A firm that hires out packing cells to battery factories needs a small four-axis handling robot with a vacuum gripper. It lifts laptop battery packs of up to 0.5 kg from trays, keeps them level, and sets them down at any heading. Some customers will fit their own grippers and heavier goods.

The cells travel between sites, run long shifts and get knocked in transit. Fitters must be able to re-zero the robot on site, and change any axis motor without taking the arm apart. A fence and a separate control cabinet come with the cell.

The maker is a small builder of special machines. It keeps no permanent moulds or dies, and it assembles with hand tools.

| Need | Target or limit |
|---|---|
| Volume | 100 a year |
| Payload at tool face, gripper included | 3 kg |
| Reach, swing axis to tool axis | 700 mm |
| Working window | 500 to 650 mm out, 0 to 250 mm above the stand |
| Load level | within 0.5° |
| Swing; tool turn | ±165° at 180°/s; ±180° at 360°/s |
| Arm joints | 150°/s |
| Repeatability | ±0.2 mm |
| Duty | 16 h a day, dry halls, 5 to 40 °C |
| Foot on the stand (plugs may overhang) | 350 × 200 mm |
| Mass | 35 kg, for two people to lift |
| Supply | 230 V single phase, 1.3 kW; air at 0.5 MPa |
| Power or air lost | arm stays up, pack stays held |
| Tool face | ISO 9409-1-25-4-M4 |
| Stand | four M8 slot nuts, 125 × 159 mm; two 6 mm dowel holes 159 mm apart, 63 mm behind the front nuts |

## Design

## What the load does to the arm

At full reach the payload alone has an inertia of 3 kg × 0.72² = 1.6 kg m² about the swing axis. With the arm I allow 4 kg m². A peak swing torque of 98 N m then gives 98 / 4 = 24.5 rad/s², or 17.6 m/s² at the tool. I use that, 1.8 g, as the handling load in any one direction.

A load hung 190 mm below the wrist pivot tries to tip the wrist with 53 N × 0.19 m + 30 N × 0.05 m = 11.6 N m. Whatever keeps the tool level must resist that.

## Keeping the pack level without a motor at the wrist

| Choice | For | Against |
|---|---|---|
| Horizontal-jointed arm with a lifting spindle | level by nature | more than 250 mm of spindle stroke carried at the arm's end |
| Jointed arm, levelled by belts inside it | clean outside | two belt stages to tension; they fill the space that the leads need |
| **Jointed arm, levelled by rods** | stiff, no adjustment, visible damage | open links, limited folding |

I choose rods. One ties a pair of elbow plates to the turret, and two links tie these plates to the wrist. Their pins stand 130 and 135 mm from the joints. The worst place is the arm at 130°, where the rod's line passes 130 × sin 21° = 47 mm from the shoulder. There 0.1 mm of slack tips the tool by 0.1 / 47 = 0.12°.

The upper arm is 275 mm and the forearm 340 mm. With the shoulder 55 mm ahead of the swing axis and the tool 50 mm ahead of the wrist, the arm at 5° and the forearm level reach 55 + 274 + 340 + 50 = 719 mm.

## Moving the forearm from the shoulder

A motor at the elbow is the simple answer. Its gear, motor and brake weigh about 1.9 kg, which adds 1.9 × 9.81 × 0.275 = 5 N m to the shoulder and takes thick leads across a moving joint. Instead, both drives face each other on the shoulder line. One turns the upper arm. The other turns a 90 mm crank inside the arm's hub, and a rod takes that motion to the forearm's tail.

The price is folding: the angle between the arms stays between 50° and 175°. The working window lies inside that.

The drive rod is bowed. At the 22.5° stop its line passes 90 × sin 22.5° = 34 mm from the elbow. A straight rod 15 mm wide would strike the arm's head, whose radius is 28 mm. The levelling rod is bowed too: with the arm at 5° its line passes 73 mm from the shoulder, where a straight rod would hit the cheek, whose radius is 73 mm.

## Torque, axis by axis

| Axis | Drive | Motor × ratio | Gear, rated / peak | Needed |
|---|---|---|---|---|
| Swing | 200 W servo, 2:1 belt, 50:1 strain-wave gear | 64 N m | 39 / 98 N m | full speed in 3.14 / 24.5 = 0.13 s at peak |
| Shoulder | 300 W frameless, 100:1 | 95 N m | 40 / 82 N m | payload 30 N × 0.275 m = 8 N m; about 26 with the arms (estimate) |
| Crank | the same | 95 N m | 40 / 82 N m | payload 30 N × 0.34 m = 10 N m; about 20 in all (estimate) |
| Tool | 100 W servo, 50:1 | 16 N m | 5.4 / 18 N m | turning inertia only |

The gears set the ratings, and the drivers limit each motor to its gear's peak. Strain-wave gears have almost no backlash, which the repeatability needs. The shoulder brakes hold 0.75 × 100 = 75 N m. The tool axis is vertical and needs no brake.

The swing motor stands beside its axis, so the gear's hollow shaft is free for cables. The shoulder motors are frameless: a housed 60 mm servo is about 80 mm across its corners, while these fit a 76 mm cover with their plugs inside.

## Joints and stops

A steel journal on the arm's hub runs in a 6204 bearing in the crank, so both gears and both cheeks share sideways loads. The elbow turns on a 20 mm steel shaft, with two 6004 bearings in the arm and two 6804 in the forearm. The rod ends lie open to the hall's dust, so each needs its two 6900 bearings with seals on both sides. The parts list still says plain 6900 and must say 6900-2RS.

At the crank's peak torque the drive rod carries 82 / (0.09 × sin 22.5°) = 2.4 kN. A full-speed run into its buffer is estimated at 3.4 kN. At mid-length the rod is 15 × 14 mm and stands 37.5 mm off the line of force, so bending and direct stress come to about 265 MPa. That leaves 6061, which yields at about 276 MPa, no margin, so this rod alone is 7075-T6, which yields at about 500.

Polyurethane buffers end every driven travel except the tool's.

## Pieces for a hundred robots a year

| Family | Material | Process and what it asks |
|---|---|---|
| Upper arm, forearm, base, hood | A356 | sand casting, one core each; 1.3 to 2° draft, walls from 4.5 mm, seats milled |
| Base and turret plates, cheeks, crank, elbow plates, wrist | 6061-T6 | milled; cutter radii in every pocket |
| Levelling rod, upper links; drive rod | 6061-T6; 7075-T6 | milled from plate |
| Column, gear ring, covers, adapters | 6061-T6 | turned, then drilled and milled |
| Shafts, journal, link pins | 42CrMo4 | turned, blackened |
| Stem guides, cup holders | brass C360 | turned, nickel-plated |
| Service plate, board bracket | 5052-H32 | laser-cut flat |

The arms are castings because they are hollow, tapered and carry the leads. A pattern suits this volume; a die does not.

Motors, gears, bearings, belt, ejector, cups and connectors are bought. The tool gear is housed to order with a 64 mm flange.

## Leads and air

Nine leads and one vacuum tube rise through a 24 mm sleeve in the hollow gear. In the column the leads lie in a slack coil round the straight tube, and it winds and unwinds with the swing. The wrist's leads run inside both arms. The ejector sits under the hood, with a non-return valve, and its exhaust leaves through a silencer outside. Each encoder's turn count is kept by a cell on a board that stays in place when the hood comes off.

## Building and mending it

1. Bolt the swing gear to the base, and the base to its plate; fit the motor and belt.
2. Add the column and turret plate, with the leads laid in.
3. Build each cheek with its gear and motor on the bench, add the arm, or the crank with its drive rod, and slide both sides onto the turret plate. Close the drives with their flanges and covers.
4. Join the forearm and elbow plates, then fit the levelling rod, the wrist, its two links, the tool drive and the tool.
5. Slide on the hood and set the zeros.

One 5 mm pin zeroes each axis in turn. With a shoulder cover's four screws out, the cover and flange slide off and the gear screws lie open. The pin then holds the axis, and the motor comes out with the linkage in place. The pin fits only with the arm or the crank upright, and a dead motor can't bring it there. Before release the cabinet needs a hold-to-run button that frees that one brake while a second fitter bears the arm; this has to be tried, and the force on him measured. The swing motor is reached under the hood, and the tool drive drops out from below.

## Against the brief

| Target | Verdict |
|---|---|
| 100 a year | met: patterns and machining, no dies |
| 3 kg | to be tested; static torque is estimated at 26 of 40 N m at the shoulder and 20 of 40 at the crank |
| 700 mm reach | met, 719 mm |
| Working window | met at all four corners, measured at the cups' lips |
| Level within 0.5° | to be tested |
| Swing and tool turn | swing met, stops at ±168°; tool turn to be tested with its tube loops. 3000 rpm gives exactly 180 and 360°/s, with no margin |
| Arm joints 150°/s | met, 180°/s available |
| ±0.2 mm | to be tested |
| 16 h duty, environment | to be tested, with sealed bearings in the rod ends |
| Knocks in transit | not shown: the shock on the gears with the brakes closed has to be worked out, and a transport support added if they can't take it |
| Foot | met, 314 × 180 mm, or 192 mm wide over the silencer |
| Mass | estimated 24.5 to 28 kg; to be weighed |
| 1.3 kW | motors total 900 W; draw to be measured. The ejector is made for the 0.5 MPa air |
| Power or air lost | brakes hold the arm, 75 N m against an estimated 26; how long the vacuum lasts is to be tested |
| Motor change, re-zeroing | every axis has its pin holes, but re-zeroing is not met until the gate has the safeguards named below and the pin's play is worked out at the tool; motor change not met until a dead axis can be brought to its pin |
| Tool face | met: four M4 on a 25 mm circle, 16 mm recess |
| Stand | hole pattern met: screws at 125 × 159 mm, dowel holes 159 mm apart and 63 mm behind the front screws. The two dowels and a position tolerance for their holes must still be added to the model |

Weak spots that remain:

- The two 32 mm cups hold 2 × 804 mm² × 0.08 MPa = 129 N. A 0.5 kg pack at full sideways acceleration needs 0.5 × (9.8 + 17.6 / 0.5) = 23 N. A 2.5 kg part needs 113 N, so heavy goods want larger cups or slower moves.
- If shoulder and crank run into the 22.5° buffer together at full speed, the drive rod is expected to reach first yield. Rod, bearings and zeros must then be checked. This stays open: before release the rod needs a deeper section or the buffer a longer stroke, and the blow has to be worked out afresh.
- The open links can trap fingers, so the robot belongs behind its fence. Fitters set the zeros inside it, so before release the gate needs a switch that stops the drives; with it open, they may move the robot only at up to 250 mm/s and while the fitter holds an enabling switch, which has to be tried on all four axes. The model still lacks the gate switch, the enabling switch and this speed limit, as well as the cabinet's brake-release button.
- The frameless motors are bonded into their adapters, and the tool gear is housed to order; the hire firm should stock spares of both.

design.py (build123d, millimetres) builds the pieces and their assembly, and ends with product, the parts list, where each made piece names the folder of its shop programs. Its other words: bodies: what moves as one, the first standing still; joins: how the copies of a body hold; joints: a tree, each at 0 in the pose drawn; stops: copies that meet at the end of a range; loops: pins that close a linkage; couples: gears, screws, belts and cables; springs: their two ends; cables: drawn only; order: each copy with the way it comes from, and how far; show: about six seconds of the product at work; stands: false if it is held, hung or bolted down; mounted: what a wall, door or bench holds; part_of: the larger machine; yearly: how many are made in a year; spec: the ratings, loads, sizes and flows of such a product; drives: what moves each axis; tools: tool points with their payload; unit: two parts of one bought reducer or screw; tolerances: datums, sizes and fits that matter, by piece. Part 1 of 5:

FILE: design.py
"""Four-axis parallel-link handling robot, 3 kg at 700 mm, with a two-cup vacuum tool."""

import math
from bisect import bisect
from functools import cache
from itertools import accumulate

from build123d import *


def polar(radius, angle, start=(0, 0)):
    return (start[0] + radius * math.cos(math.radians(angle)), start[1] + radius * math.sin(math.radians(angle)))


def ring(circle, count, first=0):
    return [polar(circle / 2, first + k * 360 / count) for k in range(count)]


def both(*points):
    return [(x, side * y) for x, y in points for side in (1, -1)]


# The linkage seen from the side: forward and up from the foot of axis 1; lengths, and angles above level.
SHOULDER = (55, 288)
UPPER_ARM, ARM_ANGLE = 275, 63
FOREARM, FOREARM_ANGLE = 340, -17.5
CRANK, CRANK_ANGLE = 90, 135
LUG, LUG_ANGLE = 130, 151
APEX, APEX_ANGLE = 135, 66
TOOL_OFFSET = 50
ELBOW = polar(UPPER_ARM, ARM_ANGLE, SHOULDER)
WRIST = polar(FOREARM, FOREARM_ANGLE, ELBOW)
LUG_PIN, APEX_PIN, TAIL_PIN = polar(LUG, LUG_ANGLE), polar(APEX, APEX_ANGLE), polar(CRANK, CRANK_ANGLE - FOREARM_ANGLE)

# Fits and edges. In a profile, a corner's third number rounds it; a negative one chamfers it.
SLIP, PRESS, RUN, EASY = 0.02, 0.03, 0.05, 0.25  # on the shaft's diameter
K5, N7, M6 = 0.008, -0.02, 0.008  # the middle of a bearing's shaft and housing fits, and of a hardened pin's
LEAD, EDGE, BEVEL = -0.5, -1, 1.5
DRAFT = 2
PITCH = {3: 0.5, 4: 0.7, 5: 0.8, 6: 1, 8: 1.25}
CLEAR = {3: 3.4, 4: 4.5, 5: 5.5, 6: 6.6, 8: 9}
COUNTERBORE = {3: 6.2, 4: 7.5, 5: 9, 6: 11, 8: 15}
DOWEL, SMALL_DOWEL, ZERO_PIN = 6, 4, 5  # one 5 mm pin zeroes each axis in turn
DOWEL_POSITION, SMALL_POSITION = 0.02, 0.016  # the zones in which the dowels' holes lie
SPRING_GAP, SPRING_STRIP = 1, 0.3  # the wave springs that preload bearings
MOTOR_PLUG, ENCODER_PLUG, BRAKE_PLUG = (16, 10, 7.5), (12, 8, 7), (10, 7, 6)
EARTH_LUG = (16, 0.8, 2.2)  # from its eye to the end of its barrel; thickness; radius of the barrel

# Base, forward along x.
PLATE_R, PLATE_REAR, PLATE_T = 90, -224, 10
ANCHORS, ANCHOR_SINK, ANCHOR_REACH = both((-25, 79.5), (-150, 79.5)), 2, 12  # the screws reach so far into the stand
STAND_DOWELS, PLATE_POCKET = both((-88, 79.5)), (100, 6)
BASE_R, BASE_REAR, BASE_WALL, DECK, DECK_T = 70, -74, 6, 90, 10
BASE_DOOR = 44  # half the opening for belt and leads
BULKHEAD_T, BULKHEAD_HALF, BULKHEAD_TOP = 10, 60, 178
BASE_SCREWS, BASE_DOWELS, BASE_BOSS = both(polar(59, 45), (-62, 59)), both((-10, 59)), 15
HOOD_REAR, HOOD_TOP, HOOD_WALL, HOOD_REAR_WALL, HOOD_LEAN, HOOD_CORNER = -218, 186, 4.5, 8.5, 4, 24
MOUTH_HALF, MOUTH_TOP, HOOD_SEAL = 49, 172, (5, 3)  # a foam strip round the mouth shuts the gap to the bulkhead
HOOD_GAP, HOOD_SEAT, HOOD_BAR = 2, -207.5, (12, 80, 16)  # the hood slides on from behind and is screwed to this bar
HOOD_SCREWS, BAR_SCREWS = (-30, 30), both((HOOD_SEAT + HOOD_BAR[0] / 2, 15))
POWER_PLUG, POWER_FACE, POWER_THREAD = (-182, 32), 67.5, 25
SERVICE_X, SERVICE_Z, SERVICE_SIZE, SERVICE_WINDOW, SERVICE_T = -212.8, 96, (84, 140), (66, 116), 2
SERVICE_SCREWS = both((-37.5, 64), (37.5, 64))
SIGNAL_SOCKET, SIGNAL_D, AIR_INLET, AIR_D = (-14, -41), 20, (19, -41), 12
BOARD_Z, BOARD_SIZE, BOARD_T, STANDOFF = 114, (60, 72), 1.6, 8  # the board stands on the base, so the hood comes off with encoders and cell connected
BRACKET_W, BRACKET_T, BRACKET_TOP, BRACKET_SCREWS = 80, 3, 152, [(-22, 18), (22, 18)]
BRACKET_WINDOWS = ((56, 58, 36), (110, 62, 42))  # for the service plate's leads, and for the cell: level, width and height
BOARD_HOLES, CELL_AT, CELL_HOLES = both((-26, 32), (26, 32)), (0, -11), [(23.24, 6), (-23.24, -6)]
EJECTOR_AT, EJECTOR_SCREWS, EJECTOR_H = (-179, 14), both((0, 27)), 34
EJECTOR_PORTS = ((0, -15, EJECTOR_H), (10, -13, 12), (10, 12, 13))  # air, vacuum and exhaust
EXHAUST_AT, EXHAUST_FACE, EXHAUST_THREAD, EXHAUST_TUBE = (-40, 30), 68, 14, 8  # the exhaust is piped out through the base's far wall to a silencer
EARTH_STUDS = [(-62, -28, 0), (-112, 80, 0), (-166, -43, -90)]  # place and turn: for the power connector's earth, outside for a strap to the stand, and for the wire to the turret
TERMINAL_AT, TERMINAL_SIZE, TERMINAL_SCREWS = (-124, -37), (44, 22, 22), [(-8, 6), (17, 6)]
CLAMP_X, CLAMP = -98, (26, 2, 12, 22)  # the harness clamp: eye, band, width, and from eye to screw
ENCODER_HEADERS, TRUNK_HEADER, HEADER_TOP = [(-18, 17), (2, 17), (11, 17), (20, 17)], (-8, -28), 7.6

# Axis 1: belt stage and hollow gear
WAIST_MOTOR, MOTOR_PLATE_Z, MOTOR_PLATE_T = (-124, 0), 64, 6
MOTOR_PILOT, MOTOR_SHAFT, MOTOR_SCREWS, STATOR_L, BRAKE_L, ENCODER_L = 50, 14, ring(70, 4, 45), 44, 36, 20
POSTS, POST_D, BELT_TRAVEL = both((-30, 38), (30, 38)), 12, 5
MOTOR_PLATE, PLATE_NOTCH = (80, 92), (38, 15)  # the 230 V leads rise through the notch, inside the line of the hood's mouth
BELT_Z, BELT_W, BELT_PITCH, SMALL_TEETH, LARGE_TEETH = 50, 9, 5, 20, 40
WAIST_RATIO, WAIST_FLANGE, WAIST_FLANGE_T, WAIST_PILOT, WAIST_OUTPUT, WAIST_HEIGHT, WAIST_SHAFT, WAIST_BORE = 50, 110, 26, 80, 85, 42, 38, 29
WAIST_SCREWS, COLUMN_SCREWS, SLEEVE_SCREWS = ring(102, 8, 22.5), ring(77, 16, 11.25), ring(40, 3)
COLUMN_D, COLUMN_BORE, SEAM, TURRET_Z = 116, 88, 144, 205
RING_BORE, RING_SEAT, COLUMN_FLOOR, COLUMN_RIM, ZERO_Z = 90, 4.5, 8, (69, 26), 137
COLUMN_POCKETS = (53, 55, 145, 43)  # radius, from and to angle, depth
# The stop pin slides between two buffers, 108 long, in a channel of the gear ring that the column shuts; its head is a blade, so the column's groove is too narrow for a buffer to enter.
# One buffer takes the 20 J of a full swing in 24 mm, 22 % of its length, with 1.9 kN: 95 N m, under the gear's peak
STOP_ANGLE, STOP_R, STOP_TRAVEL, STOP_BLADE, STOP_GROOVE, STOP_DEPTH = 270, 50, 168, (4, 3.5), 4.6, 7  # the blade's thickness, and the angle to the centre of each end
STOP_FOOT, STOP_CHANNEL, CHANNEL_R, CHANNEL_DEPTH, BUFFER_BAR = 28, 270, 55, 19, (8, 18)  # two angles; the channel's outer radius and depth; the buffers' section
SLEEVE_D, SLEEVE_BORE, SLEEVE_FOOT = 28, 24, 42
BUNDLE_R, BUNDLE_BEND, SLEEVE_LAY, COIL_R, COIL_TURN, COIL_FOOT = 7.5, 20, 165, 37, 405, 135  # nine leads round the vacuum tube, and their slack coil in the column
LEADS = {"crank power": (210, 6), "wrist power": (330, 4), "shoulder power": (30, 6), "shoulder encoder": (90, 4.5), "wrist encoder": (150, 4), "crank encoder": (270, 4.5),
         "earth": (240, 3), "crank brake": (180, 3), "shoulder brake": (0, 3)}  # place, diameter
THIN_OUT, GRIP = 2.5, 0.3  # the three thin leads lie so much further out in the bundle, and twice that in the coil; each clamp, clip and grommet is so much smaller than its leads

# Turret. Across the arm, z counts from its middle plane toward the near side.
TURRET_FRONT, TURRET_REAR, TURRET_T, TURRET_HEEL = 88, -60, 16, 25
TIE_RIB, CRANK_BUFFER = (-41, -27, 38), (14, 30, 18)  # the rib for the upper tie screw (from, to, height) carries the crank's buffer
WINDOW_X, WINDOW, GROMMET = -6, (32, 60), (-5, 3)  # the cables' window, and its grommet from below to above the plate's top
TURRET_SCREWS, TURRET_DOWELS = both(polar(51, 40), polar(51, 160)), [(51, 0), (-51, 0)]
KEEL_ROOM = ((70, 4), (48, 7.5))  # widths and depths of the relief under the arm
CHEEK_IN, CHEEK_OUT, CHEEK_R, CHEEK_BACK, CHEEK_HEEL = 42, 62, 73, -97, -140
CHEEK_SCREWS = [(-93, -67), (22, -76)]
CHEEK_DOWELS, TIE_SCREWS = [(-108, -72), (2, -76)], [(-89, -52), (-38, -75)]  # two long screws draw both cheeks onto the turret plate
ZERO_R = 66.5  # straight above the shoulder line: the pin enters the upper arm, or the crank, when that stands upright
LUG_SCREWS, LUG_DOWEL, LUG_SEAT = (-19, 11), -4, 14
CABLE_WAY, CABLE_SLOT = 210, 16
CHEEK_EARTHS = [(-90, -25, 130), (-88, 2, 240)]  # place and turn of the lugs on the far cheek: from the base, and on to the upper arm

# Axes 2 and 3: the gear's sizes along the shoulder line
GEAR_RATIO, GEAR_OUTPUT, GEAR_PILOT, GEAR_FLANGE, GEAR_SPIGOT = 100, 54, 72, 93, 56
OUTPUT_FACE, ADAPTER_FACE, ADAPTER_BACK, WAVE_HUB = 34, 72, 84, (55, 74)
GEAR_SCREWS, OUTPUT_SCREWS, OUTPUT_GRIP = ring(82, 6, 30), ring(32, 8, 22.5), 10
# Their frameless motors, built into the adapters; each length from and to
ADAPTER_D, ADAPTER_FLOOR, ADAPTER_EARTH = 102, 93, (37.3, 108, 8)  # the earth screw's radius and angle, and how far its lug is turned inward
HOUSING_D, HOUSING_FLAT, HOUSING_END, SHIELD_END, SHIELD_SCREWS, LEAD_NOTCH = 64, 28, 163, 168, ring(58, 4, 45), (35.5, 8)
STATOR_D, STATOR_BORE, STACK_Z, ROTOR_BORE, SOCKET_Z = 52, 31, (103.5, 147.5), 18, 148
END_TURNS, WINDING_GAP = (45, 33, 8), 2.5  # outside, bore and height; the air between the 230 V end turns and all metal round them
MOTOR_BEARING, MOTOR_BEARINGS, SEAL_D, SEAL_Z, KEY, KEY_DEPTH, KEY_Z = (15, 28, 7, 19.2), (83, 158), 24, (76, 81), 5, 3, (56, 72)
BRAKE_D, BRAKE_END, BRAKE_SHAFT, BRAKE_FLAT, BRAKE_DISC, BRAKE_SCREWS, BRAKE_SOCKET = 47, 193, 12, 5, (173.5, 177.5), ring(40, 3), 152
ENCODER_D, ENCODER_END, ENCODER_SHAFT, ENCODER_HUB, ENCODER_SCREWS = 34, 209, 8, (194, 202), both((0, 13))
# Circlips, DIN 471 on the shaft and DIN 472 in the bores: the groove's diameter and width; thickness, width of the ring and of its lugs
SHAFT_CIRCLIP, MOTOR_CIRCLIP, HUB_CIRCLIP = (14.3, 1.1, 1, 2.2, 3.6), (29.4, 1.3, 1.2, -2.9, -4.8), (49.5, 1.85, 1.75, -4.4, -6.4)
# The upper arm's journal runs in a 6204 bearing in the crank, so that both gears share the tilting moment
HUB_BEARING, HUB_BEARING_Z, JOURNAL_FLANGE, JOURNAL_FLANGE_T, JOURNAL_SPIGOT, JOURNAL_BORE = (20, 47, 14, 28.6), -17, 44, 5, 16, 10
HUB_CIRCLIP_Z = HUB_BEARING_Z + HUB_BEARING[2]  # a circlip keeps the outer ring on its shoulder; the inner ring slides on the journal, since the gears locate arm and crank
# Their stops: a pin runs in a track of the arm's hub, between two hard buffers that are bonded in; the links have room for the buffers' whole stroke
LIMIT_PIN, TRACK_W, TRACK_DEPTH, BUFFER_D, BUFFER_T = (10, 24), 13, 9, 18, 8
ARM_PIN_R, ARM_PIN_ANGLE, ARM_STOPS = 52, 310, (4, 132)  # in the near cheek; the arm's angles at which it meets a buffer
CRANK_PIN_R, CRANK_STOPS = 44, (22.5, 148.5)  # in the crank; its angles to the arm
# At the foot of the crank's travel a pad on its heel meets a pin in the far cheek. It takes the 4.2 J of a full-speed fall in 3.5 mm, 4 degrees, with 2.4 kN
LOW_STOP, LOW_PIN, LOW_PIN_R, LOW_PIN_ANGLE, LOW_PIN_SEAT = 70, (10, 36), 48, 230, 14
HEEL_R, HEEL_BUFFER = 53, (14, 12, 16)  # the pad's width, thickness and height
HEEL_ANGLE = LOW_PIN_ANGLE - LOW_STOP + math.degrees(math.asin((LOW_PIN[0] + HEEL_BUFFER[1]) / 2 / LOW_PIN_R))
# Their flanges and covers.
FLANGE_D, FLANGE_STEP, FLANGE_NECK, FLANGE_END, FLANGE_BORE = 122, 88, 112, 104, 84
COVER_SCREWS, FLANGE_ROOM, FLANGE_PILOT, FLANGE_GAP = ring(92, 4, 45), 114, 4, 0.3  # the cover's screws go on through the flange into the motor adapter
COVER_D, COVER_BORE, COVER_FLANGE, COVER_FLANGE_T, COVER_END, CAP_THREAD = 76, 72, 103, 6, 202, 73
PLAIN_END, FINNED_END, FINNED_TIP, FIN_PITCH, FIN_SLOT, FIN_DEPTH = 215, 256, 52, 6, 3, 9

# Arms, as rows: x along the link, y from and to, half width, fullness.
ARM_ROWS = ((-30, -50, 30, 37, 3.5), (0, -68, 32, 38.5, 3.5), (30, -73, 29, 38.5, 4), (60, -75, 21, 37, 4), (100, -75, 4, 30, 3.5), (130, -72, -3, 24, 3.5),
            (165, -65, -6, 18.5, 3.5), (200, -56, -5, 15.5, 3.5), (236, -44, 5, 14.5, 4), (272, -22, 14, 13, 4))
HUB_R, HUB_HALF, HUB_ROOM, HUB_FLOOR, HEAD_R, HEAD_HALF, ARM_WALL = 66, 41, 55, 17.5, 28, 15, 5
HUB_BLEND, BLEND = 14, 8
HEAD_WEB, FORK_WEB = 37, 28  # bores between the bearing seats
CRANK_SWING, CRANK_REACH, CRANK_ROOM, ZERO_BOSS = (13, 165), (93, 86), 17.5, 14  # the angle and the length of each side of the crank's opening
ARM_PORTS, PORT_W = ((140, 30), (206, 28)), 14
ARM_EARTHS, EARTH_SEAT = [(38, 295, 0), (38, 235, 0)], (40, 235, 335, 20, 1.5)  # two lugs on the hub's floor, and the milled seat for them and their clips: radius, from and to angle, width, depth
FOREARM_ROWS = ((-80, 27, 56, 19.5, 5), (-45, 4, 57, 25, 5), (0, -27, 55, 27.5, 6), (40, -24, 52, 28, 6), (80, -13, 50, 27.5, 6), (140, 2, 45, 25, 6),
                (200, 6, 38, 23, 6), (265, 1, 28, 21, 6), (310, -8, 20, 19.5, 6), (338, -15, 15, 19, 6))
TAIL_R, TAIL_HALF, FORK_R, FORK_HALF, FORK_GAP, TIP_R, TIP_HALF, FOREARM_WALL = 19, 22, 31, 29, 17, 20, 21, 4.5
FORK_ROOM = ((-52, -60), (-52, 26, 10), (-25, 46, 20), (60, 42, 20), (96, 38, 6), (96, -60))
FOREARM_PORT, Y_PIECE, CHEEK_CLIP, CLIP = (278, 32), (70, 21), polar(80, 190), (4 - GRIP, 0.8, 9, 9)
EARTH_CLIP, CLIP_AHEAD = (3 - GRIP, *CLIP[1:]), Pos(-23, 0)  # a clip ahead of the lug takes the flexing of each earth wire that crosses a joint
PORT_GROMMET, PORT_SLOPE, PORT_SLANT = (20, -0.6, 1.5), -10, -48  # its width, the level of the wall's outer face and its lips; the angles of the wall and of the holes
PORT_HOLES = {"wrist power": (0, -2, 4), "wrist encoder": (0, -6.2, 4), "far cup": (-5, 5, 6), "near cup": (6, 5, 6)}  # along, across, diameter
Y_LENGTH, Y_THICK, Y_SLEEVE, Y_SPACER, FOREARM_EARTH = 41, 13, 6, 4, (72, 0, 190)  # the spacer lifts the nut clear of the earth clip, for the spanner

# Rod ends: each eye turns on two 6900 bearings, side by side against a lip, in a clevis.
ROD_BEARING, ELBOW_BEARING, FORK_BEARING = (10, 22, 6, 13.8), (20, 42, 12, 27), (20, 32, 7, 24.2)  # bore, outside, width, inner ring
EYE_W, EYE_D, CLEVIS_W, CLEVIS_GAP, PIN_HEAD, PIN_HEAD_T, PIN_SHOULDER, BUSH_FLANGE = 14, 30, 28, 15, 20, 2.5, 13, 16
EYE_LIP, HEAD_ROOM = 19, 0.2
LEVEL_CLEVIS, LINK_CLEVIS = 42, 32  # where their inner faces lie
ROD_BOW, LINK_BOW, ROD_T = (18, 45, 30), (21, 35, 22), 10  # radius at the eyes, rise of the outer and of the inner edge
CRANK_HUB, CRANK_EAR, LUG_EAR, REAR_EAR, APEX_EAR, WRIST_EAR = 30, 18, 19, 22, 23, 22
# The bottom of each clevis's slot: which way it lies from the pin, and how far.
CRANK_SLOT, LUG_SLOT, REAR_SLOT, APEX_SLOT, TAIL_SLOT, WRIST_SLOT = (165, 30), (270, 22), (65, 22), (170, 23), (12, 24), (-40, 23)

# Elbow.
TRIANGLE_IN, TRIANGLE_OUT, TRIANGLE_HUB = 30, 38.5, 35
TRIANGLE = ((34, -8), (31, 62, 60), (56, 108), (50, 140), (21, 134, 5), (17, 117, 6), (-90, 88, 5), (-90, 42, 5), (-62, 36, 40), (-28, 14))
TRIANGLE_WINDOW = ((-74, 69, 4.5), (26, 103, 4.5), (15, 62, 40), (17, 36, 9), (-14, 34, 20))  # its foot leaves a rim round the cap's recess
REAR_SCREWS, REAR_DOWEL = [(-81, 81), (-81, 50)], (-81, 65.5)
CAP_D, CAP_T, CAP_SPIGOT, CAP_SCREWS = 66, 4, 32, ring(52, 6, 50)
CAP_SEAT, CAP_RECESS = TRIANGLE_OUT - 2.5, CAP_D + 0.4  # the caps are let into the plates, so that the upper links pass over them
SHAFT_D, SHAFT_HALF, SHAFT_THREAD, SPACER_D, SPACER_L, APEX_BAR = 20, 34, 12, 23.5, 6, 40

# Wrist, from its pivot.
WRIST_IN, WRIST_OUT, WRIST_LOBE = 22, 30, 25
WRIST_JOURNAL, WRIST_SOCKET, SHIM_D = 17, 5, 24
WRIST_FRONT, WRIST_NECK, WRIST_BACK = ((85, -25), (97, 55)), ((53, 91), (54, 76)), (28, 43)
FLARE_TILT, FLARE, INNER_FLARE = 15, (44, 78), (62, 86)
WRIST_SEAM = (93.2, 80, 1)  # the seam across the body's front: its floor, level and width
WRIST_SCREWS = [(25.5, 31), (84, -2), (88, 75), (57, 70)]
WRIST_DOWELS, WRIST_WAY = [(80, -14), (72, 64)], (17, 50)  # the way for plugs and leads: width, top
MOTOR_ROOM = 40.2
TIP_ROOM, SADDLE, SADDLE_SCREWS, WAY_MOUTH = TIP_R + 1.5, (7, 1, 26), both((3.5, 9.5)), (30, 13)  # the body's toe passes under the pivot and takes the leads' saddle: width, band, length
WRIST_ROOM = ((TOOL_OFFSET - MOTOR_ROOM / 2, -30), (TOOL_OFFSET - MOTOR_ROOM / 2, 30, 10), (34, 47, 5), (55, 55, 10), (90, 55, 6), (89, 10, 6),
              (TOOL_OFFSET + MOTOR_ROOM / 2, 4, 6), (TOOL_OFFSET + MOTOR_ROOM / 2, -30))
TOOL_RATIO, TOOL_GEAR, TOOL_GEAR_BODY, TOOL_OUTPUT, TOOL_PILOT, TOOL_SPIGOT = 50, 64, 46, 31, 11, 38
TOOL_ADAPTER_T, TOOL_GEAR_T, TOOL_GEAR_L = 5, 6, 30
TOOL_GEAR_SCREWS, TENON_H, TOOL_ZERO = both(polar(27.5, 28), polar(27.5, 152)), 3, (0, 26)
TOOL_MOTOR_PILOT, TOOL_MOTOR_SHAFT, TOOL_MOTOR_SCREWS = 30, 8, ring(46, 2, 45)

# Tool.
TOOL_FLANGE_D, TOOL_FLANGE_T, TOOL_RECESS, BLOCK_SCREWS, TOOL_DOWEL = 31.5, 8, 16, ring(25, 4, 45), (0, 12.5)  # ISO 9409-1-25-4-M4
TOOL_SCREWS, TOOL_COUNTERBORE = [polar(11.9, angle) for angle in (0, 180, 270)], (6, 3.5)  # the heads lie midway between the recess and the rim
BLOCK_L, BLOCK_W, BLOCK_H, CUPS, BLOCK_HOLE = 102, 30, 32, both((0, 41)), (-5.5, -3.7)
GUIDE_THREAD, GUIDE_L, GUIDE_HEAD, GUIDE_HEAD_T, STEM_D, STEM_OUT, STEM_THREAD, STROKE = 16, 8, 18, 5, 10, 26, 8, 8
CHAMBER_D, CHAMBER_L, SPRING_D, SPRING_WIRE, SPRING_L, STEM_COLLAR = 15, 28, 13, 0.9, 18, 14
STEM_BUSH, TIP_BUSH = (10, 12, 12), (6, 8, 4)  # bore, outside, length: they guide the stem over 37 mm
HOLDER_D, HOLDER_L, HOLDER_PORT, CUP_D = 15, 43, 17, 32


class Profile(BaseSketchObject):
    """A closed outline through corners (x, y), (x, y, radius) or (x, y, -chamfer)."""

    def __init__(self, *corners, mode=Mode.ADD):
        super().__init__(Profile.face(corners), mode=mode)

    @staticmethod
    def face(corners):
        points, turns = [Vector(c[:2]) for c in corners], []
        for k, (p, corner) in enumerate(zip(points, corners)):
            back, on = (points[k - 1] - p).normalized(), (points[(k + 1) % len(points)] - p).normalized()
            size, half = (*corner, 0)[2], math.radians(back.get_angle(on)) / 2
            run = size / math.tan(half) if size > 0 else -size
            turns.append((p + back * run, size > 0 and p + (back + on).normalized() * (size / math.sin(half) - size), p + on * run))
        edges = []
        for (start, middle, end), (after, _, _) in zip(turns, turns[1:] + turns[:1]):
            if (end - start).length > 1e-6:
                edges.append(Edge.make_three_point_arc(start, middle, end) if middle else Edge.make_line(start, end))
            if (after - end).length > 1e-6:
                edges.append(Edge.make_line(end, after))
        face = Face(Wire(edges))
        return face if face.normal_at().Z > 0 else -face


class Sector(BaseSketchObject):
    """Part of a ring, between two radii and two angles, with round corners if asked."""

    def __init__(self, inner, outer, first, last, corner=0, mode=Mode.ADD):
        arcs = [Edge.make_three_point_arc(*[polar(r, angle) for angle in (first, (first + last) / 2, last)]) for r in (outer, inner)]
        face = Face(Wire([*arcs, *[Edge.make_line(arcs[0] @ end, arcs[1] @ end) for end in (0, 1)]]))
        face = face.fillet_2d(corner, face.vertices()) if corner else face
        super().__init__(face if face.normal_at().Z > 0 else -face, mode=mode)


class Bore(BasePartObject):
    """A hole down from the work face, in steps of (diameter, depth reached), with a lead-in chamfer or the point of its drill."""

    def __init__(self, *steps, lead=0, point=False, above=0, mode=Mode.SUBTRACT):
        corners, top = [(0, above)], above
        for d, depth in steps:
            corners += [(d / 2, top), (d / 2, -depth)]
            top = -depth
        if lead:
            corners[1:2] = [(steps[0][0] / 2 - lead, 0), (steps[0][0] / 2, lead)]
        corners.append((0, top - point * steps[-1][0] / 2 / math.tan(math.radians(59))))
        super().__init__(Solid.revolve(Profile.face(corners).rotate(Axis.X, 90), 360, Axis.Z), mode=mode)


class Tapped(Bore):
    """A blind thread, drilled two pitches deeper."""

    def __init__(self, d, depth):
        super().__init__((d, depth), (d - PITCH[d], depth + 2 * PITCH[d]), point=True)


class Reamed(Bore):
    """A blind H7 hole for a dowel."""

    def __init__(self, d, depth):
        super().__init__((d, depth), (d - 0.2, depth + 1), point=True)


class Sunk(Bore):
    """Clearance and counterbore for a cap screw."""

    def __init__(self, d, seat, through, above=0):
        super().__init__((COUNTERBORE[d], seat), (CLEAR[d], through), above=above)


class Countersunk(CounterSinkHole):
    """Clearance and 90 degree seat for an ISO 10642 screw."""

    def __init__(self, d, through):
        super().__init__(CLEAR[d] / 2, 1.12 * d, through, 90)


class Disc(Cylinder):
    """A cylinder between two heights."""

    def __init__(self, d, low, high, mode=Mode.ADD):
        BasePartObject.__init__(self, Solid.make_cylinder(d / 2, high - low, Plane.XY.offset(low)), mode=mode)


class Barrel(BasePartObject):
    """A cast boss across the parting, with draft to both sides."""

    def __init__(self, radius, half, edge=0):
        end = radius - half * math.tan(math.radians(DRAFT * 0.75))
        face = Profile.face([(0, -half), (end, -half, edge), (radius, 0), (end, half, edge), (0, half)])
        super().__init__(Solid.revolve(face.rotate(Axis.X, 90), 360, Axis.Z).rotate(Axis.Z, 7))


def top(z, points):
    """Places on a face that looks up."""
    return [Pos(*p, z) for p in points]


def under(z, points):
    """Places on a face that looks down."""
    return [Pos(*p, z) * Rot(180, 0, 0) for p in points]


def radial(radius, z, angle=0):
    """A place on a rim, looking outward."""
    return Rot(0, 0, angle) * Pos(radius, 0, z) * Rot(0, 90, 0)


def turned(z, places):
    """Places (x, y, turn) on a face that looks up."""
    return [Pos(x, y, z) * Rot(0, 0, turn) for x, y, turn in places]


def earth_place(radius, angle, turn, z):
    """An earth lug round an axis: its barrel points anticlockwise, turned inward by so much."""
    return Pos(*polar(radius, angle), z) * Rot(0, 0, angle + turn - 90)


ORIGIN = [(0, 0)]


def section(x, y0, y1, half, n):
    """The outline across a link at x: y0 to y1 deep, half to each side of the parting, with draft. n: 2 an ellipse, 6 nearly square."""
    y, deep, edges = (y0 + y1) / 2, (y1 - y0) / 2, []
    lean = half * math.tan(math.radians(DRAFT))
    for high in (half, -half):
        turns = [k * math.pi / 400 for k in range(401)]
        rise = [math.sin(t) ** (2 / n) if 0 < k < 400 else 0 for k, t in enumerate(turns)]
        fine = [Vector(x, y + (deep - lean * r) * math.copysign(abs(math.cos(t)) ** (2 / n), math.cos(t)), high * r) for t, r in zip(turns, rise)]
        run = [0, *accumulate((b - a).length for a, b in zip(fine, fine[1:]))]
        spots = [(bisect(run, s := run[-1] * k / 12) - 1, s) for k in range(1, 12)]
        points = [fine[0], *(fine[i] + (fine[i + 1] - fine[i]) * ((s - run[i]) / (run[i + 1] - run[i])) for i, s in spots), fine[-1]]
        ways = [Vector(0, -lean, way * high).normalized() * (run[-1] / 12) for way in (1, -1)]
        edges.append(Edge.make_spline(points, ways, parameters=list(range(13)), scale=False))
    return Wire(edges)


def even(rows, count=20):
    """Rows at even steps, on curves that pass through the given ones and never overshoot them."""
    steps = [b[0] - a[0] for a, b in zip(rows, rows[1:])]
    rates = [[(v - u) / h for u, v in zip(a, b)] for a, b, h in zip(rows, rows[1:], steps)]
    slopes = [rates[0], *([2 * p * q / (p + q) if p * q > 0 else 0 for p, q in zip(a, b)] for a, b in zip(rates, rates[1:])), rates[-1]]
    for i in range(count):
        s, k = i * sum(steps) / (count - 1), 0
        while k < len(steps) - 1 and s > steps[k]:
            s, k = s - steps[k], k + 1
        t, h = s / steps[k], steps[k]
        yield [(1 + 2 * t) * (1 - t) ** 2 * a + t * (1 - t) ** 2 * h * p + t * t * (3 - 2 * t) * b + t * t * (t - 1) * h * q for a, b, p, q in zip(rows[k], rows[k + 1], slopes[k], slopes[k + 1])]


@cache
def flowing(rows, wall=0, span=None):
    """A smooth solid along x through the rows; with a wall, the room inside it over that span of x."""
    rows = [(x, y0 + wall, y1 - wall, half - wall, n) for x, y0, y1, half, n in even(rows, 60) if not span or span[0] <= x <= span[1]]
    return Solid.make_loft([section(*r) for r in even(rows)])


def boss_seams(skin, x, radius):
    """Where the boss at x runs into the flowing body."""
    cones = [f for f in skin.faces().filter_by(GeomType.CONE) if abs(f.bounding_box().center().X - x) <= radius]
    return ShapeList({e for f in cones for e in f.edges().filter_by(GeomType.BSPLINE)}).sort_by(lambda e: tuple(e.center()))


def clevis(pin, inner, slot, outer=None, back=None, width=100):
    """What is cut for a clevis whose inner face lies at that z: slot, pin hole, and the seats of the pin's head and of the bush."""
    way, distance = slot
    outer, back = outer or inner + CLEVIS_W, back or inner
    with BuildPart() as cut:
        with Locations(Pos(*pin, inner + CLEVIS_W / 2) * Rot(0, 0, way) * Pos(distance, 0)):
            Box(distance + 30, width, CLEVIS_GAP, align=(Align.MAX, Align.CENTER, Align.CENTER))
        with Locations(Pos(*pin, outer)):
            Bore((PIN_HEAD + 0.5, outer - inner - CLEVIS_W + PIN_HEAD_T + HEAD_ROOM), (PIN_SHOULDER, outer - back), mode=Mode.ADD)
        if back < inner:
            with Locations(Pos(*pin)):
                Disc(BUSH_FLANGE + 1, back, inner)
    return cut.part


# ---- Base


def make_base_plate():
    with BuildPart() as plate:
        with BuildSketch():
            Profile((PLATE_R, -PLATE_R, PLATE_R), (PLATE_R, PLATE_R, PLATE_R), (PLATE_REAR, PLATE_R, 44), (PLATE_REAR, -PLATE_R, 44))
        extrude(amount=PLATE_T)
        chamfer(plate.edges().group_by(Axis.Z)[-1], 2)
        with Locations(top(PLATE_T, ANCHORS)):
            Sunk(8, ANCHOR_SINK, PLATE_T)
        with Locations(under(0, BASE_SCREWS)):
            Sunk(6, 6.5, PLATE_T)
        with Locations(under(0, BAR_SCREWS + [(WAIST_MOTOR[0] + x, y) for x, y in POSTS])):
            Sunk(5, 5.5, PLATE_T)
        with Locations(STAND_DOWELS + BASE_DOWELS):
            Hole(DOWEL / 2)
        with Locations([(at[0] + x, at[1] + y) for at, screws in ((EJECTOR_AT, EJECTOR_SCREWS), (TERMINAL_AT, TERMINAL_SCREWS)) for x, y in screws] + [p[:2] for p in EARTH_STUDS]):
            Hole(4 / 2)
        with Locations((CLAMP_X, CLAMP[3])):
            Hole(5 / 2)
        with Locations(under(0, ORIGIN)):
            Bore(PLATE_POCKET)
    return plate.part


def stadium(z, radius, rear):
    with BuildSketch(Plane.XY.offset(z)) as plan:
        Profile((radius, -radius, radius), (radius, radius, radius), (rear, radius), (rear, -radius))
    return plan.sketch


@cache
def base_skin():
    """Its back is milled flat for the hood's seal."""
    lean = (DECK - PLATE_T) * math.tan(math.radians(DRAFT * 0.75))
    with BuildPart() as skin:
        loft([stadium(PLATE_T, BASE_R, BASE_REAR), stadium(DECK - 1, BASE_R - lean, BASE_REAR)])
        fillet(skin.edges().group_by(Axis.Z)[-1].sort_by(Axis.X)[1:], 3)
        for z, thin in ((DECK - DECK_T, 0), (BULKHEAD_TOP, lean)):
            front, half = BASE_REAR + BULKHEAD_T + 0.5 - thin, BULKHEAD_HALF + 2 - thin
            with BuildSketch(Plane.XY.offset(z)):
                Profile((BASE_REAR, -half), (front, -half, 3), (front, half, 3), (BASE_REAR, half))
        loft()
        Disc(COLUMN_D, DECK - 2, DECK)  # the gear's seat
    return skin.part


EXHAUST = Pos(EXHAUST_AT[0], EXHAUST_FACE, EXHAUST_AT[1]) * Rot(-90, 0, 0)


@cache
def base_room():
    with BuildPart() as room:
        loft([stadium(0, BASE_R - BASE_WALL + 0.3, BASE_REAR + BASE_WALL), stadium(DECK - DECK_T, BASE_R - BASE_WALL - 2, BASE_REAR + BASE_WALL + 2)])
        fillet(room.edges().group_by(Axis.Z)[-1], 3)
        with BuildSketch(Plane.YZ.offset(BASE_REAR - 18)):
            Profile((-BASE_DOOR, 0), (BASE_DOOR, 0), (BASE_DOOR - 2, DECK - DECK_T - 4, 4), (2 - BASE_DOOR, DECK - DECK_T - 4, 4))
        extrude(amount=32)
        with Locations(BASE_SCREWS + BASE_DOWELS):
            Disc(BASE_BOSS, 0, DECK, mode=Mode.SUBTRACT)
        with Locations(EXHAUST):
            Disc(EXHAUST_THREAD + 9, -7, 0, mode=Mode.SUBTRACT)
    return room.part


def make_base():
    with BuildPart() as base:
        add(base_skin())
        add(base_room(), mode=Mode.SUBTRACT)
        with Locations(top(DECK, ORIGIN)):
            Bore((WAIST_PILOT, DECK_T), lead=LEAD)
        with Locations(top(DECK, WAIST_SCREWS)):
            Bore((4, DECK_T))
        with Locations(under(PLATE_T, BASE_SCREWS)):
            Tapped(6, 14)
        with Locations(under(PLATE_T, BASE_DOWELS)):
            Reamed(DOWEL, 9)
        with Locations(EXHAUST):
            Bore((EXHAUST_THREAD + 10, 0), (EXHAUST_THREAD, 8), above=3)
    return base.part


SERVICE = Location(Plane((SERVICE_X, 0, SERVICE_Z), x_dir=(0, 1, 0), z_dir=(1, 0, 0)))
POWER = Pos(POWER_PLUG[0], -POWER_FACE, POWER_PLUG[1]) * Rot(90, 0, 0)


def hood_plan(z, side=0, rear=0):
    """The hood's outline at a height; its front corners are cut by facets that widen upward."""
    f = (z - PLATE_T) / (HOOD_TOP - PLATE_T)
    front, back, half = BASE_REAR - HOOD_GAP - side, HOOD_REAR + HOOD_LEAN * f + rear, BASE_R - HOOD_LEAN * f - side
    with BuildSketch(Plane.XY.offset(z)) as plan:
        corners = [(back, half, HOOD_CORNER - side), (front - 4 - 24 * f, half, 3), (front, half - 2 - 8 * f, 3)]
        Profile(*corners, *[(x, -y, r) for x, y, r in reversed(corners)])
    return plan.sketch


@cache
def hood_skin():
    with BuildPart() as skin:
        loft([hood_plan(PLATE_T), hood_plan(HOOD_TOP)], ruled=True)
        chamfer(skin.edges().group_by(Axis.Z)[-1], 2.5)
    return skin.part


def hood_pad(stock=0):
    """The face inside the rear wall that seats on the hood bar."""
    return Pos(HOOD_SEAT + stock, 0, 0) * Solid.make_box(10, HOOD_BAR[1], PLATE_T + HOOD_BAR[2], Plane((-10, -HOOD_BAR[1] / 2, 0)))


def hood_screws(x):
    return [Pos(x, y, PLATE_T + HOOD_BAR[2] / 2) * Rot(0, -90, 0) for y in HOOD_SCREWS]


def mouth(out=0, foot=0):
    """The corners of the hood's opening, or of a line so far outside it."""
    return [(-MOUTH_HALF - out, foot), (MOUTH_HALF + out, foot), (MOUTH_HALF + out, MOUTH_TOP + out, 8 + out), (-MOUTH_HALF - out, MOUTH_TOP + out, 8 + out)]


@cache
def hood_room():
    with BuildPart() as room:
        loft([hood_plan(z, HOOD_WALL, HOOD_REAR_WALL) for z in (0, HOOD_TOP - 5.5)], ruled=True)
        fillet(room.edges().group_by(Axis.Z)[-1], 2.5)
        with BuildSketch(Plane.YZ.offset(BASE_REAR - 12)):
            Profile(*mouth())
        extrude(amount=25)
        add(hood_pad(), mode=Mode.SUBTRACT)
        with Locations(POWER):
            Disc(POWER_THREAD + 9, -7, 0, mode=Mode.SUBTRACT)
    return room.part


def make_hood():
    with BuildPart() as hood:
        add(hood_skin())
        add(hood_room(), mode=Mode.SUBTRACT)
        with BuildSketch(Plane(SERVICE)):
            RectangleRounded(SERVICE_SIZE[0] + 1, SERVICE_SIZE[1] + 1, 6.5)
        extrude(amount=-10, mode=Mode.SUBTRACT)
        with BuildSketch(Plane(SERVICE)):
            RectangleRounded(*SERVICE_WINDOW, 6.5)
        extrude(amount=12, mode=Mode.SUBTRACT)
        with Locations([SERVICE * p for p in under(0, SERVICE_SCREWS)]):
            Bore((3, 12))
        with Locations(POWER):
            Bore((POWER_THREAD + 8, 0), (POWER_THREAD, 8), above=3)
        with Locations(hood_screws(SERVICE_X)):
            Sunk(5, 0, 8, above=8)
    return hood.part


BRACKET = Location(Plane((HOOD_SEAT + HOOD_BAR[0], 0, 0), x_dir=(0, 1, 0), z_dir=(1, 0, 0)))


def make_hood_bar():
    with BuildPart() as bar:
        with Locations((HOOD_SEAT, 0, PLATE_T)):
            Box(*HOOD_BAR, align=(Align.MIN, Align.CENTER, Align.MIN))
        with Locations(under(PLATE_T, BAR_SCREWS)):
            Bore((5, HOOD_BAR[2]))
        with Locations(hood_screws(HOOD_SEAT)):
            Bore((5, HOOD_BAR[0]))
        with Locations([BRACKET * p for p in top(0, BRACKET_SCREWS)]):
            Bore((4, HOOD_BAR[0]))
    return bar.part


def make_board_bracket():
    """Holds the encoder board behind the service window, with its cell toward the window."""
    with BuildPart() as bracket:
        with BuildSketch():
            with Locations((0, (BRACKET_TOP + PLATE_T + 1) / 2)):
                RectangleRounded(BRACKET_W, BRACKET_TOP - PLATE_T - 1, 6)
            for level, width, height in BRACKET_WINDOWS:
                with Locations((0, level)):
                    RectangleRounded(width, height, 6, mode=Mode.SUBTRACT)
            with Locations(BRACKET_SCREWS):
                Circle(CLEAR[4] / 2, mode=Mode.SUBTRACT)
            with Locations((0, BOARD_Z)), Locations(BOARD_HOLES):
                Circle(4.2 / 2, mode=Mode.SUBTRACT)
        extrude(amount=BRACKET_T)
    return bracket.part


def make_service_plate():
    with BuildPart() as plate:
        with BuildSketch():
            RectangleRounded(*SERVICE_SIZE, 6)
            for places, d in ((SERVICE_SCREWS, CLEAR[3]), ([SIGNAL_SOCKET], SIGNAL_D + 0.3), ([AIR_INLET], AIR_D + 0.3)):
                with Locations(places):
                    Circle(d / 2, mode=Mode.SUBTRACT)
        extrude(amount=-SERVICE_T)
    return plate.part


def make_encoder_board():
    with BuildPart() as board:
        with BuildSketch():
            Rectangle(*BOARD_SIZE)
            with Locations(BOARD_HOLES):
                Circle(3.2 / 2, mode=Mode.SUBTRACT)
            with Locations(CELL_AT), Locations(CELL_HOLES):  # for the AA cell's holder, on the back
                Circle(2.64 / 2, mode=Mode.SUBTRACT)
        extrude(amount=BOARD_T)
    return board.part


# ---- Axis 1


def make_motor_post():
    length = MOTOR_PLATE_Z - PLATE_T
    with BuildPart() as post:
        Disc(POST_D, 0, length)
        chamfer(post.edges().filter_by(GeomType.CIRCLE), -LEAD)
        with Locations(top(length, ORIGIN) + under(0, ORIGIN)):
            Tapped(5, 13)
    return post.part


def make_motor_plate():
    with BuildPart() as plate:
        with BuildSketch():
            RectangleRounded(*MOTOR_PLATE, 6)
            with Locations((0, -MOTOR_PLATE[1] / 2)):
                RectangleRounded(PLATE_NOTCH[0], 2 * PLATE_NOTCH[1], 8.5, mode=Mode.SUBTRACT)
            with Locations(POSTS):
                SlotCenterToCenter(BELT_TRAVEL, CLEAR[5], mode=Mode.SUBTRACT)
        extrude(amount=MOTOR_PLATE_T)
        with Locations(top(MOTOR_PLATE_T, ORIGIN)):
            Bore((MOTOR_PILOT, MOTOR_PLATE_T), lead=LEAD)
        with Locations(MOTOR_SCREWS):
            Hole(5 / 2)
    return plate.part


@cache
def turned_gear_ring():
    r, bore, shelf = COLUMN_D / 2, WAIST_FLANGE / 2 + 0.1, DECK + WAIST_FLANGE_T
    with BuildPart() as gear_ring:
        with BuildSketch(Plane.XZ):
            Profile((bore, DECK + 0.5, LEAD), (r, DECK + 0.5, LEAD), (r, SEAM, LEAD), (RING_BORE / 2, SEAM, LEAD), (RING_BORE / 2, shelf), (bore, shelf))
        revolve(axis=Axis.Z)
    return gear_ring.part


def make_gear_ring():
    """Covers the waist gear, and has the channel for the stop pin and its buffers."""
    r, shelf = COLUMN_D / 2, DECK + WAIST_FLANGE_T
    with BuildPart() as gear_ring:
        add(turned_gear_ring())
        with BuildSketch(Plane.XY.offset(SEAM)):
            Sector(RING_BORE / 2 - 5, CHANNEL_R, STOP_ANGLE - STOP_CHANNEL / 2, STOP_ANGLE + STOP_CHANNEL / 2, 3)
        extrude(amount=-CHANNEL_DEPTH, mode=Mode.SUBTRACT)
        with Locations(top(SEAM, WAIST_SCREWS)):
            Sunk(4, SEAM - shelf - RING_SEAT, SEAM - shelf)
        with Locations(radial(r, ZERO_Z, 90)):  # the zero pin goes through here into the column
            Bore((ZERO_PIN, r - RING_BORE / 2 + 1))
    return gear_ring.part


def make_stop_pin():
    """Its foot slides in the gear ring's channel; its head runs in the column's groove."""
    with BuildPart() as pin:
        with BuildSketch(Plane.XY.offset(SEAM)):
            Sector(RING_BORE / 2 + 0.3, CHANNEL_R - 0.2, -STOP_FOOT / 2, STOP_FOOT / 2, 1)
        extrude(amount=-CHANNEL_DEPTH)
        with BuildSketch(Plane.XY.offset(SEAM)):
            SlotArc(Edge.make_circle(STOP_R, start_angle=-STOP_BLADE[1], end_angle=STOP_BLADE[1]), STOP_BLADE[0])
        extrude(amount=STOP_DEPTH)
        chamfer(pin.edges().group_by(Axis.Z)[-1], -LEAD)
    return pin.part


@cache
def turned_column():
    foot, r, neck, (rim, rim_h) = DECK + WAIST_HEIGHT, COLUMN_D / 2, RING_BORE / 2 - 0.5, COLUMN_RIM
    with BuildPart() as column:
        with BuildSketch(Plane.XZ):  # the lip under its foot centres it on the gear's output
            Profile((SLEEVE_D / 2, foot), (WAIST_OUTPUT / 2, foot), (WAIST_OUTPUT / 2, foot - 3, LEAD), (neck, foot - 3, LEAD), (neck, SEAM + 0.5), (r, SEAM + 0.5, LEAD),
                    (r, TURRET_Z, LEAD), (COLUMN_BORE / 2, TURRET_Z, EDGE), (COLUMN_BORE / 2, foot + rim_h), (rim / 2, foot + rim_h, LEAD),
                    (rim / 2, foot + COLUMN_FLOOR), (SLEEVE_D / 2, foot + COLUMN_FLOOR, LEAD))
        revolve(axis=Axis.Z)
    return column.part


def make_column():
    """The ends of its groove meet the stop pin; the harness lies coiled in its room."""
    foot, (reach, first, last, depth), half = DECK + WAIST_HEIGHT, COLUMN_POCKETS, STOP_TRAVEL + STOP_BLADE[1]
    with BuildPart() as column:
        add(turned_column())
        with Locations(under(foot, COLUMN_SCREWS)):
            Bore((CLEAR[4], COLUMN_RIM[1]))
        with Locations(under(foot, SLEEVE_SCREWS)):
            Bore((3, COLUMN_FLOOR))
        with BuildSketch(Plane.XY.offset(SEAM + 0.5)):
            SlotArc(Edge.make_circle(STOP_R, start_angle=STOP_ANGLE - half, end_angle=STOP_ANGLE + half), STOP_GROOVE)
        extrude(amount=STOP_DEPTH, mode=Mode.SUBTRACT)
        with BuildSketch(Plane.XY.offset(TURRET_Z)):
            Sector(30, reach, first, last, 6.5)
            mirror(about=Plane.XZ)
        extrude(amount=-depth, mode=Mode.SUBTRACT)
        with Locations(radial(RING_BORE / 2 - 0.5, ZERO_Z, 90)):
            Reamed(ZERO_PIN, 5)
        with Locations(top(TURRET_Z, TURRET_SCREWS)):
            Tapped(6, 13)
        with Locations(top(TURRET_Z, TURRET_DOWELS)):
            Reamed(DOWEL, 10)
    return column.part


def make_cable_sleeve():
    seat, r = DECK + WAIST_HEIGHT + COLUMN_FLOOR, (SLEEVE_D - 0.1) / 2
    with BuildPart() as sleeve:
        with BuildSketch(Plane.XZ):
            Profile((SLEEVE_BORE / 2, SLEEVE_FOOT, EDGE), (r, SLEEVE_FOOT, LEAD), (r, seat), (24.5, seat), (24.5, seat + 4, LEAD), (SLEEVE_BORE / 2, seat + 4, 3))
        revolve(axis=Axis.Z)
        with Locations(top(seat + 4, SLEEVE_SCREWS)):
            Bore((CLEAR[3], 4))
    return sleeve.part


# ---- Turret


def make_turret_plate():
    back, front, high = TIE_RIB
    with BuildPart() as plate:
        with BuildSketch(Plane.XZ):
            Profile((TURRET_REAR, 0), (TURRET_FRONT, 0), (TURRET_FRONT, TURRET_T), (front, TURRET_T), (front, high), (back, high), (back, TURRET_HEEL), (TURRET_REAR, TURRET_HEEL))
        extrude(amount=CHEEK_IN, both=True)
        with BuildSketch(Plane.XY.offset(TURRET_T)):  # the cables come up here
            with Locations((WINDOW_X, 0)):
                RectangleRounded(*WINDOW, 10)
        extrude(amount=-TURRET_T, mode=Mode.SUBTRACT)
        for width, depth in KEEL_ROOM:
            with BuildSketch(Plane.XY.offset(TURRET_T)):
                with Locations((TURRET_FRONT - 20, 0)):
                    RectangleRounded(80, width, 10)
            extrude(amount=-depth, mode=Mode.SUBTRACT)
        with Locations(top(TURRET_HEEL, TURRET_SCREWS)):
            Sunk(6, TURRET_HEEL - 9, TURRET_HEEL)
        with Locations(TURRET_DOWELS):
            Hole(DOWEL / 2)
        for side in (1, -1):
            face = lambda points: [Pos(SHOULDER[0] + x, side * CHEEK_IN, SHOULDER[1] + y - TURRET_Z) * Rot(-90 * side, 0, 0) for x, y in points]
            with Locations(face(CHEEK_SCREWS)):
                Tapped(6, 13)
            with Locations(face(CHEEK_DOWELS)):
                Reamed(DOWEL, 8)
            with Locations(face(TIE_SCREWS)):
                Bore((CLEAR[6], CHEEK_IN))
    return plate.part


def tangent(point, centre, radius, side):
    """Where a line from the point touches the circle."""
    dx, dy = point[0] - centre[0], point[1] - centre[1]
    return polar(radius, math.degrees(math.atan2(dy, dx) + side * math.acos(radius / math.hypot(dx, dy))), centre)


def drive_places(points):
    """A pattern of the drive, as it lies on the cheek."""
    return [polar(math.hypot(x, y), math.degrees(math.atan2(y, x)) + CABLE_WAY - 180) for x, y in points]

@cache
def cheek():
    foot, t = TURRET_Z - SHOULDER[1], CHEEK_OUT - CHEEK_IN
    toe, nape = (TURRET_FRONT - SHOULDER[0], foot), (CHEEK_BACK, 22)
    brow, crown = tangent(toe, (0, 0), CHEEK_R, 1), tangent(nape, (0, 0), CHEEK_R, -1)
    beyond = lambda end, start: (2 * end[0] - start[0], 2 * end[1] - start[1])
    with BuildPart() as part:
        with BuildSketch(Plane.XY.offset(CHEEK_IN)):  # the bevel runs over the top, and out at toe and nape
            Circle(CHEEK_R)
            Profile(beyond(toe, brow), brow, crown, beyond(nape, crown), (CHEEK_HEEL - 20, 2 * foot))
        extrude(amount=t)
        chamfer(part.edges().group_by(Axis.Z)[-1], BEVEL)
        with BuildSketch(Plane.XY.offset(CHEEK_IN)):
            Circle(CHEEK_R)
            Profile((CHEEK_HEEL, foot), (*toe, 8), brow, crown, nape, (CHEEK_BACK, -46, 9), (CHEEK_HEEL, foot + 8, 3))
        extrude(amount=t, mode=Mode.INTERSECT)
        with BuildSketch(Plane.YZ.offset(CHEEK_HEEL)):  # bevelled ledge along the foot
            Profile((foot, CHEEK_OUT), (foot + 6, CHEEK_OUT), (foot + 6, CHEEK_OUT + 1), (foot + 3, CHEEK_OUT + 4), (foot, CHEEK_OUT + 4))
        extrude(amount=135)
        with Locations(top(CHEEK_OUT, ORIGIN)):
            Bore((GEAR_PILOT, t), lead=LEAD)
        with Locations(top(CHEEK_OUT, drive_places(GEAR_SCREWS))):
            Tapped(5, 13)
        with Locations(top(CHEEK_OUT, CHEEK_SCREWS)):
            Sunk(6, 6.5, t)
        with Locations(under(CHEEK_IN, CHEEK_DOWELS)):
            Reamed(DOWEL, 9)
        with Locations(top(CHEEK_OUT, [(0, ZERO_R)])):
            Bore((ZERO_PIN, t))
        for reach, depth in ((59, t), (88, t - 3)):  # the motor's leads pass under the flange
            with BuildSketch(Plane.XY.offset(CHEEK_IN)):
                with Locations(Rot(0, 0, CABLE_WAY) * Pos((45 + reach) / 2, 0)):
                    RectangleRounded(reach - 45, CABLE_SLOT, 4.5)
            extrude(amount=depth, mode=Mode.SUBTRACT)
    return part.part


def lug_places(x, heights):
    return [Pos(x, y, (CHEEK_IN + CHEEK_OUT) / 2) * Rot(0, -90, 0) for y in heights]


def make_near_cheek():
    with BuildPart() as part:
        add(cheek())
        with Locations(lug_places(CHEEK_BACK, LUG_SCREWS)):
            Tapped(6, 13)
        with Locations(lug_places(CHEEK_BACK, [LUG_DOWEL])):
            Reamed(DOWEL, 8)
        with Locations(under(CHEEK_IN, TIE_SCREWS)):
            Tapped(6, 14)
        with Locations(under(CHEEK_IN, [polar(ARM_PIN_R, ARM_PIN_ANGLE)])):
            Reamed(LIMIT_PIN[0] + N7, LIMIT_PIN[1] - TRACK_DEPTH)
    return part.part


CHEEK_CLIP_AT, CHEEK_EARTHS_AT = Pos(*CHEEK_CLIP, -CHEEK_IN) * Rot(0, 0, 75), turned(-CHEEK_IN, CHEEK_EARTHS)
CLIP_HOLE = Pos(0, CLIP[3])


def make_far_cheek():
    with BuildPart() as part:
        add(cheek())
        mirror(about=Plane.XY, mode=Mode.REPLACE)
        with Locations(under(-CHEEK_OUT, TIE_SCREWS)):
            Sunk(6, 6.5, CHEEK_OUT - CHEEK_IN, above=5)
        with Locations([CHEEK_CLIP_AT * CLIP_HOLE, CHEEK_EARTHS_AT[1] * CLIP_AHEAD * CLIP_HOLE, *CHEEK_EARTHS_AT]):
            Tapped(4, 9)
        with Locations(top(-CHEEK_IN, [polar(LOW_PIN_R, LOW_PIN_ANGLE)])):
            Reamed(LOW_PIN[0] + N7, LOW_PIN_SEAT)
    return part.part


def make_levelling_lug():
    heel, knee = (CHEEK_BACK - 22, -29), (CHEEK_BACK, 26)
    with BuildPart() as lug:
        with BuildSketch(Plane.XY.offset(LEVEL_CLEVIS)):
            with Locations(LUG_PIN):
                Circle(LUG_EAR)
            Profile((*heel, 3), (CHEEK_BACK, heel[1]), knee, tangent(knee, LUG_PIN, LUG_EAR, 1), tangent(heel, LUG_PIN, LUG_EAR, -1))
        extrude(amount=CLEVIS_W)
        chamfer(lug.edges().group_by(Axis.Z)[-1], BEVEL)
        add(clevis(LUG_PIN, LEVEL_CLEVIS, LUG_SLOT), mode=Mode.SUBTRACT)
        with Locations(lug_places(CHEEK_BACK - LUG_SEAT, LUG_SCREWS)):
            Sunk(6, 0, LUG_SEAT, above=25)
        with Locations([p * Rot(180, 0, 0) for p in lug_places(CHEEK_BACK, [LUG_DOWEL])]):
            Reamed(DOWEL, 9)
    return lug.part


# ---- Axes 2 and 3


@cache
def turned_adapter():
    """The stator stops against a shoulder with its laminations. The front bearing locates the rotor, between a shoulder and a circlip."""
    spigot, flange, r, seat, front = GEAR_SPIGOT / 2, (ADAPTER_D - EASY) / 2, HOUSING_D / 2, MOTOR_BEARING[1] / 2, MOTOR_BEARINGS[0]
    room, back, (groove, wide, *_) = END_TURNS[0] / 2 + WINDING_GAP, front + MOTOR_BEARING[2], MOTOR_CIRCLIP
    with BuildPart() as adapter:
        with BuildSketch(Plane.XZ):  # the shallow step takes an O-ring 56 x 1.5
            Profile((spigot + 2.2, ADAPTER_FACE), (flange, ADAPTER_FACE, LEAD), (flange, ADAPTER_BACK, LEAD), (r, ADAPTER_BACK, 1), (r, HOUSING_END, -0.3),
                    (STATOR_D / 2, HOUSING_END, LEAD), (STATOR_D / 2, STACK_Z[0]), (room, STACK_Z[0]), (room, ADAPTER_FLOOR), (seat, ADAPTER_FLOOR, -0.3),
                    (seat, back + wide), (groove / 2, back + wide), (groove / 2, back), (seat, back), (seat, front), (SEAL_D / 2, front), (SEAL_D / 2, ADAPTER_FACE + 3.5, LEAD),
                    (spigot, ADAPTER_FACE + 3.5), (spigot, ADAPTER_FACE + 1.2), (spigot + 2.2, ADAPTER_FACE + 1.2))
        revolve(axis=Axis.Z)
    return adapter.part


def lead_flat():
    """What is milled off housing and end shield, so that the leads pass inside the cover."""
    with BuildPart() as cut:
        with Locations((-HOUSING_FLAT, 0, ADAPTER_BACK)):
            Box(HOUSING_D / 2, HOUSING_D, SHIELD_END, align=(Align.MAX, Align.CENTER, Align.MIN))
    return cut.part


ADAPTER_EARTH_AT = earth_place(*ADAPTER_EARTH, ADAPTER_BACK)


def make_motor_adapter():
    """Shuts the gear, and houses the stator, the front bearing and the shaft seal. It is the motor's case, and has its own earth screw."""
    with BuildPart() as adapter:
        add(turned_adapter())
        add(lead_flat(), mode=Mode.SUBTRACT)
        with Locations(top(ADAPTER_BACK, GEAR_SCREWS)):
            Sunk(5, 8, ADAPTER_BACK - ADAPTER_FACE)
        with Locations(top(HOUSING_END, SHIELD_SCREWS)):
            Tapped(3, 8)
        with Locations(top(ADAPTER_BACK, COVER_SCREWS) + [ADAPTER_EARTH_AT]):
            Bore((4, ADAPTER_BACK - ADAPTER_FACE))
        for reach, depth in ((LEAD_NOTCH[0], LEAD_NOTCH[1]), (GEAR_FLANGE / 2, ADAPTER_BACK - ADAPTER_FACE + 5)):  # way for the leads
            with BuildSketch(Plane.YZ.offset(-reach)):
                with Locations((0, ADAPTER_BACK)):
                    RectangleRounded(CABLE_SLOT, 2 * depth, 4.5)
            extrude(amount=-GEAR_FLANGE / 2, mode=Mode.SUBTRACT)
        with BuildSketch(Plane.YZ.offset(-HOUSING_FLAT)):  # the stator's socket slides into this notch
            with Locations((0, HOUSING_END)):
                RectangleRounded(MOTOR_PLUG[1] + 0.5, 2 * (HOUSING_END - SOCKET_Z) + MOTOR_PLUG[0] + 5, 3.2)
        extrude(amount=5, mode=Mode.SUBTRACT)
    return adapter.part


@cache
def turned_shield():
    r, spigot, seat, rear = HOUSING_D / 2, (STATOR_D - RUN) / 2, MOTOR_BEARING[1] / 2, MOTOR_BEARINGS[1]
    floor = rear + MOTOR_BEARING[2] + SPRING_GAP
    with BuildPart() as shield:
        with BuildSketch(Plane.XZ):
            Profile((seat, rear, LEAD), (spigot, rear, LEAD), (spigot, HOUSING_END), (r, HOUSING_END), (r, SHIELD_END, -0.3), (SEAL_D / 2, SHIELD_END, -0.3), (SEAL_D / 2, floor), (seat, floor))
        revolve(axis=Axis.Z)
    return shield.part


def make_end_shield():
    """The rear bearing floats in it against a wave spring; the brake is piloted on its back."""
    with BuildPart() as shield:
        add(turned_shield())
        add(lead_flat(), mode=Mode.SUBTRACT)
        with Locations(top(SHIELD_END, SHIELD_SCREWS)):
            Bore((CLEAR[3], SHIELD_END - HOUSING_END))
        with Locations(top(SHIELD_END, BRAKE_SCREWS)):
            Bore((3, SHIELD_END - MOTOR_BEARINGS[1]))
    return shield.part


@cache
def turned_rotor_shaft():
    front, rear, width = *MOTOR_BEARINGS, MOTOR_BEARING[2]
    seat, core, tip = (MOTOR_BEARING[0] + K5) / 2, (ROTOR_BORE - RUN) / 2, (ENCODER_SHAFT - SLIP) / 2
    nose, brake, (groove, wide, *_) = (MOTOR_SHAFT - SLIP) / 2, (BRAKE_SHAFT - RUN) / 2, SHAFT_CIRCLIP
    with BuildPart() as shaft:
        with BuildSketch(Plane.XZ):
            Profile((0, WAVE_HUB[0] - 1), (nose, WAVE_HUB[0] - 1, LEAD), (nose, WAVE_HUB[1]), (seat, WAVE_HUB[1], -0.3),
                    (seat, front - wide), (groove / 2, front - wide), (groove / 2, front), (seat, front), (seat, front + width), (core, front + width),
                    (core, STACK_Z[0] - 4), (core + 2, STACK_Z[0] - 4), (core + 2, STACK_Z[0]), (core, STACK_Z[0]), (core, rear, -0.3), (seat, rear), (seat, rear + width, LEAD),
                    (brake, rear + width), (brake, BRAKE_END - 2, LEAD), (tip, BRAKE_END - 2), (tip, ENCODER_HUB[1], LEAD), (0, ENCODER_HUB[1]))
        revolve(axis=Axis.Z)
    return shaft.part


KEY_AT = radial(MOTOR_SHAFT / 2 - KEY_DEPTH, sum(KEY_Z) / 2)
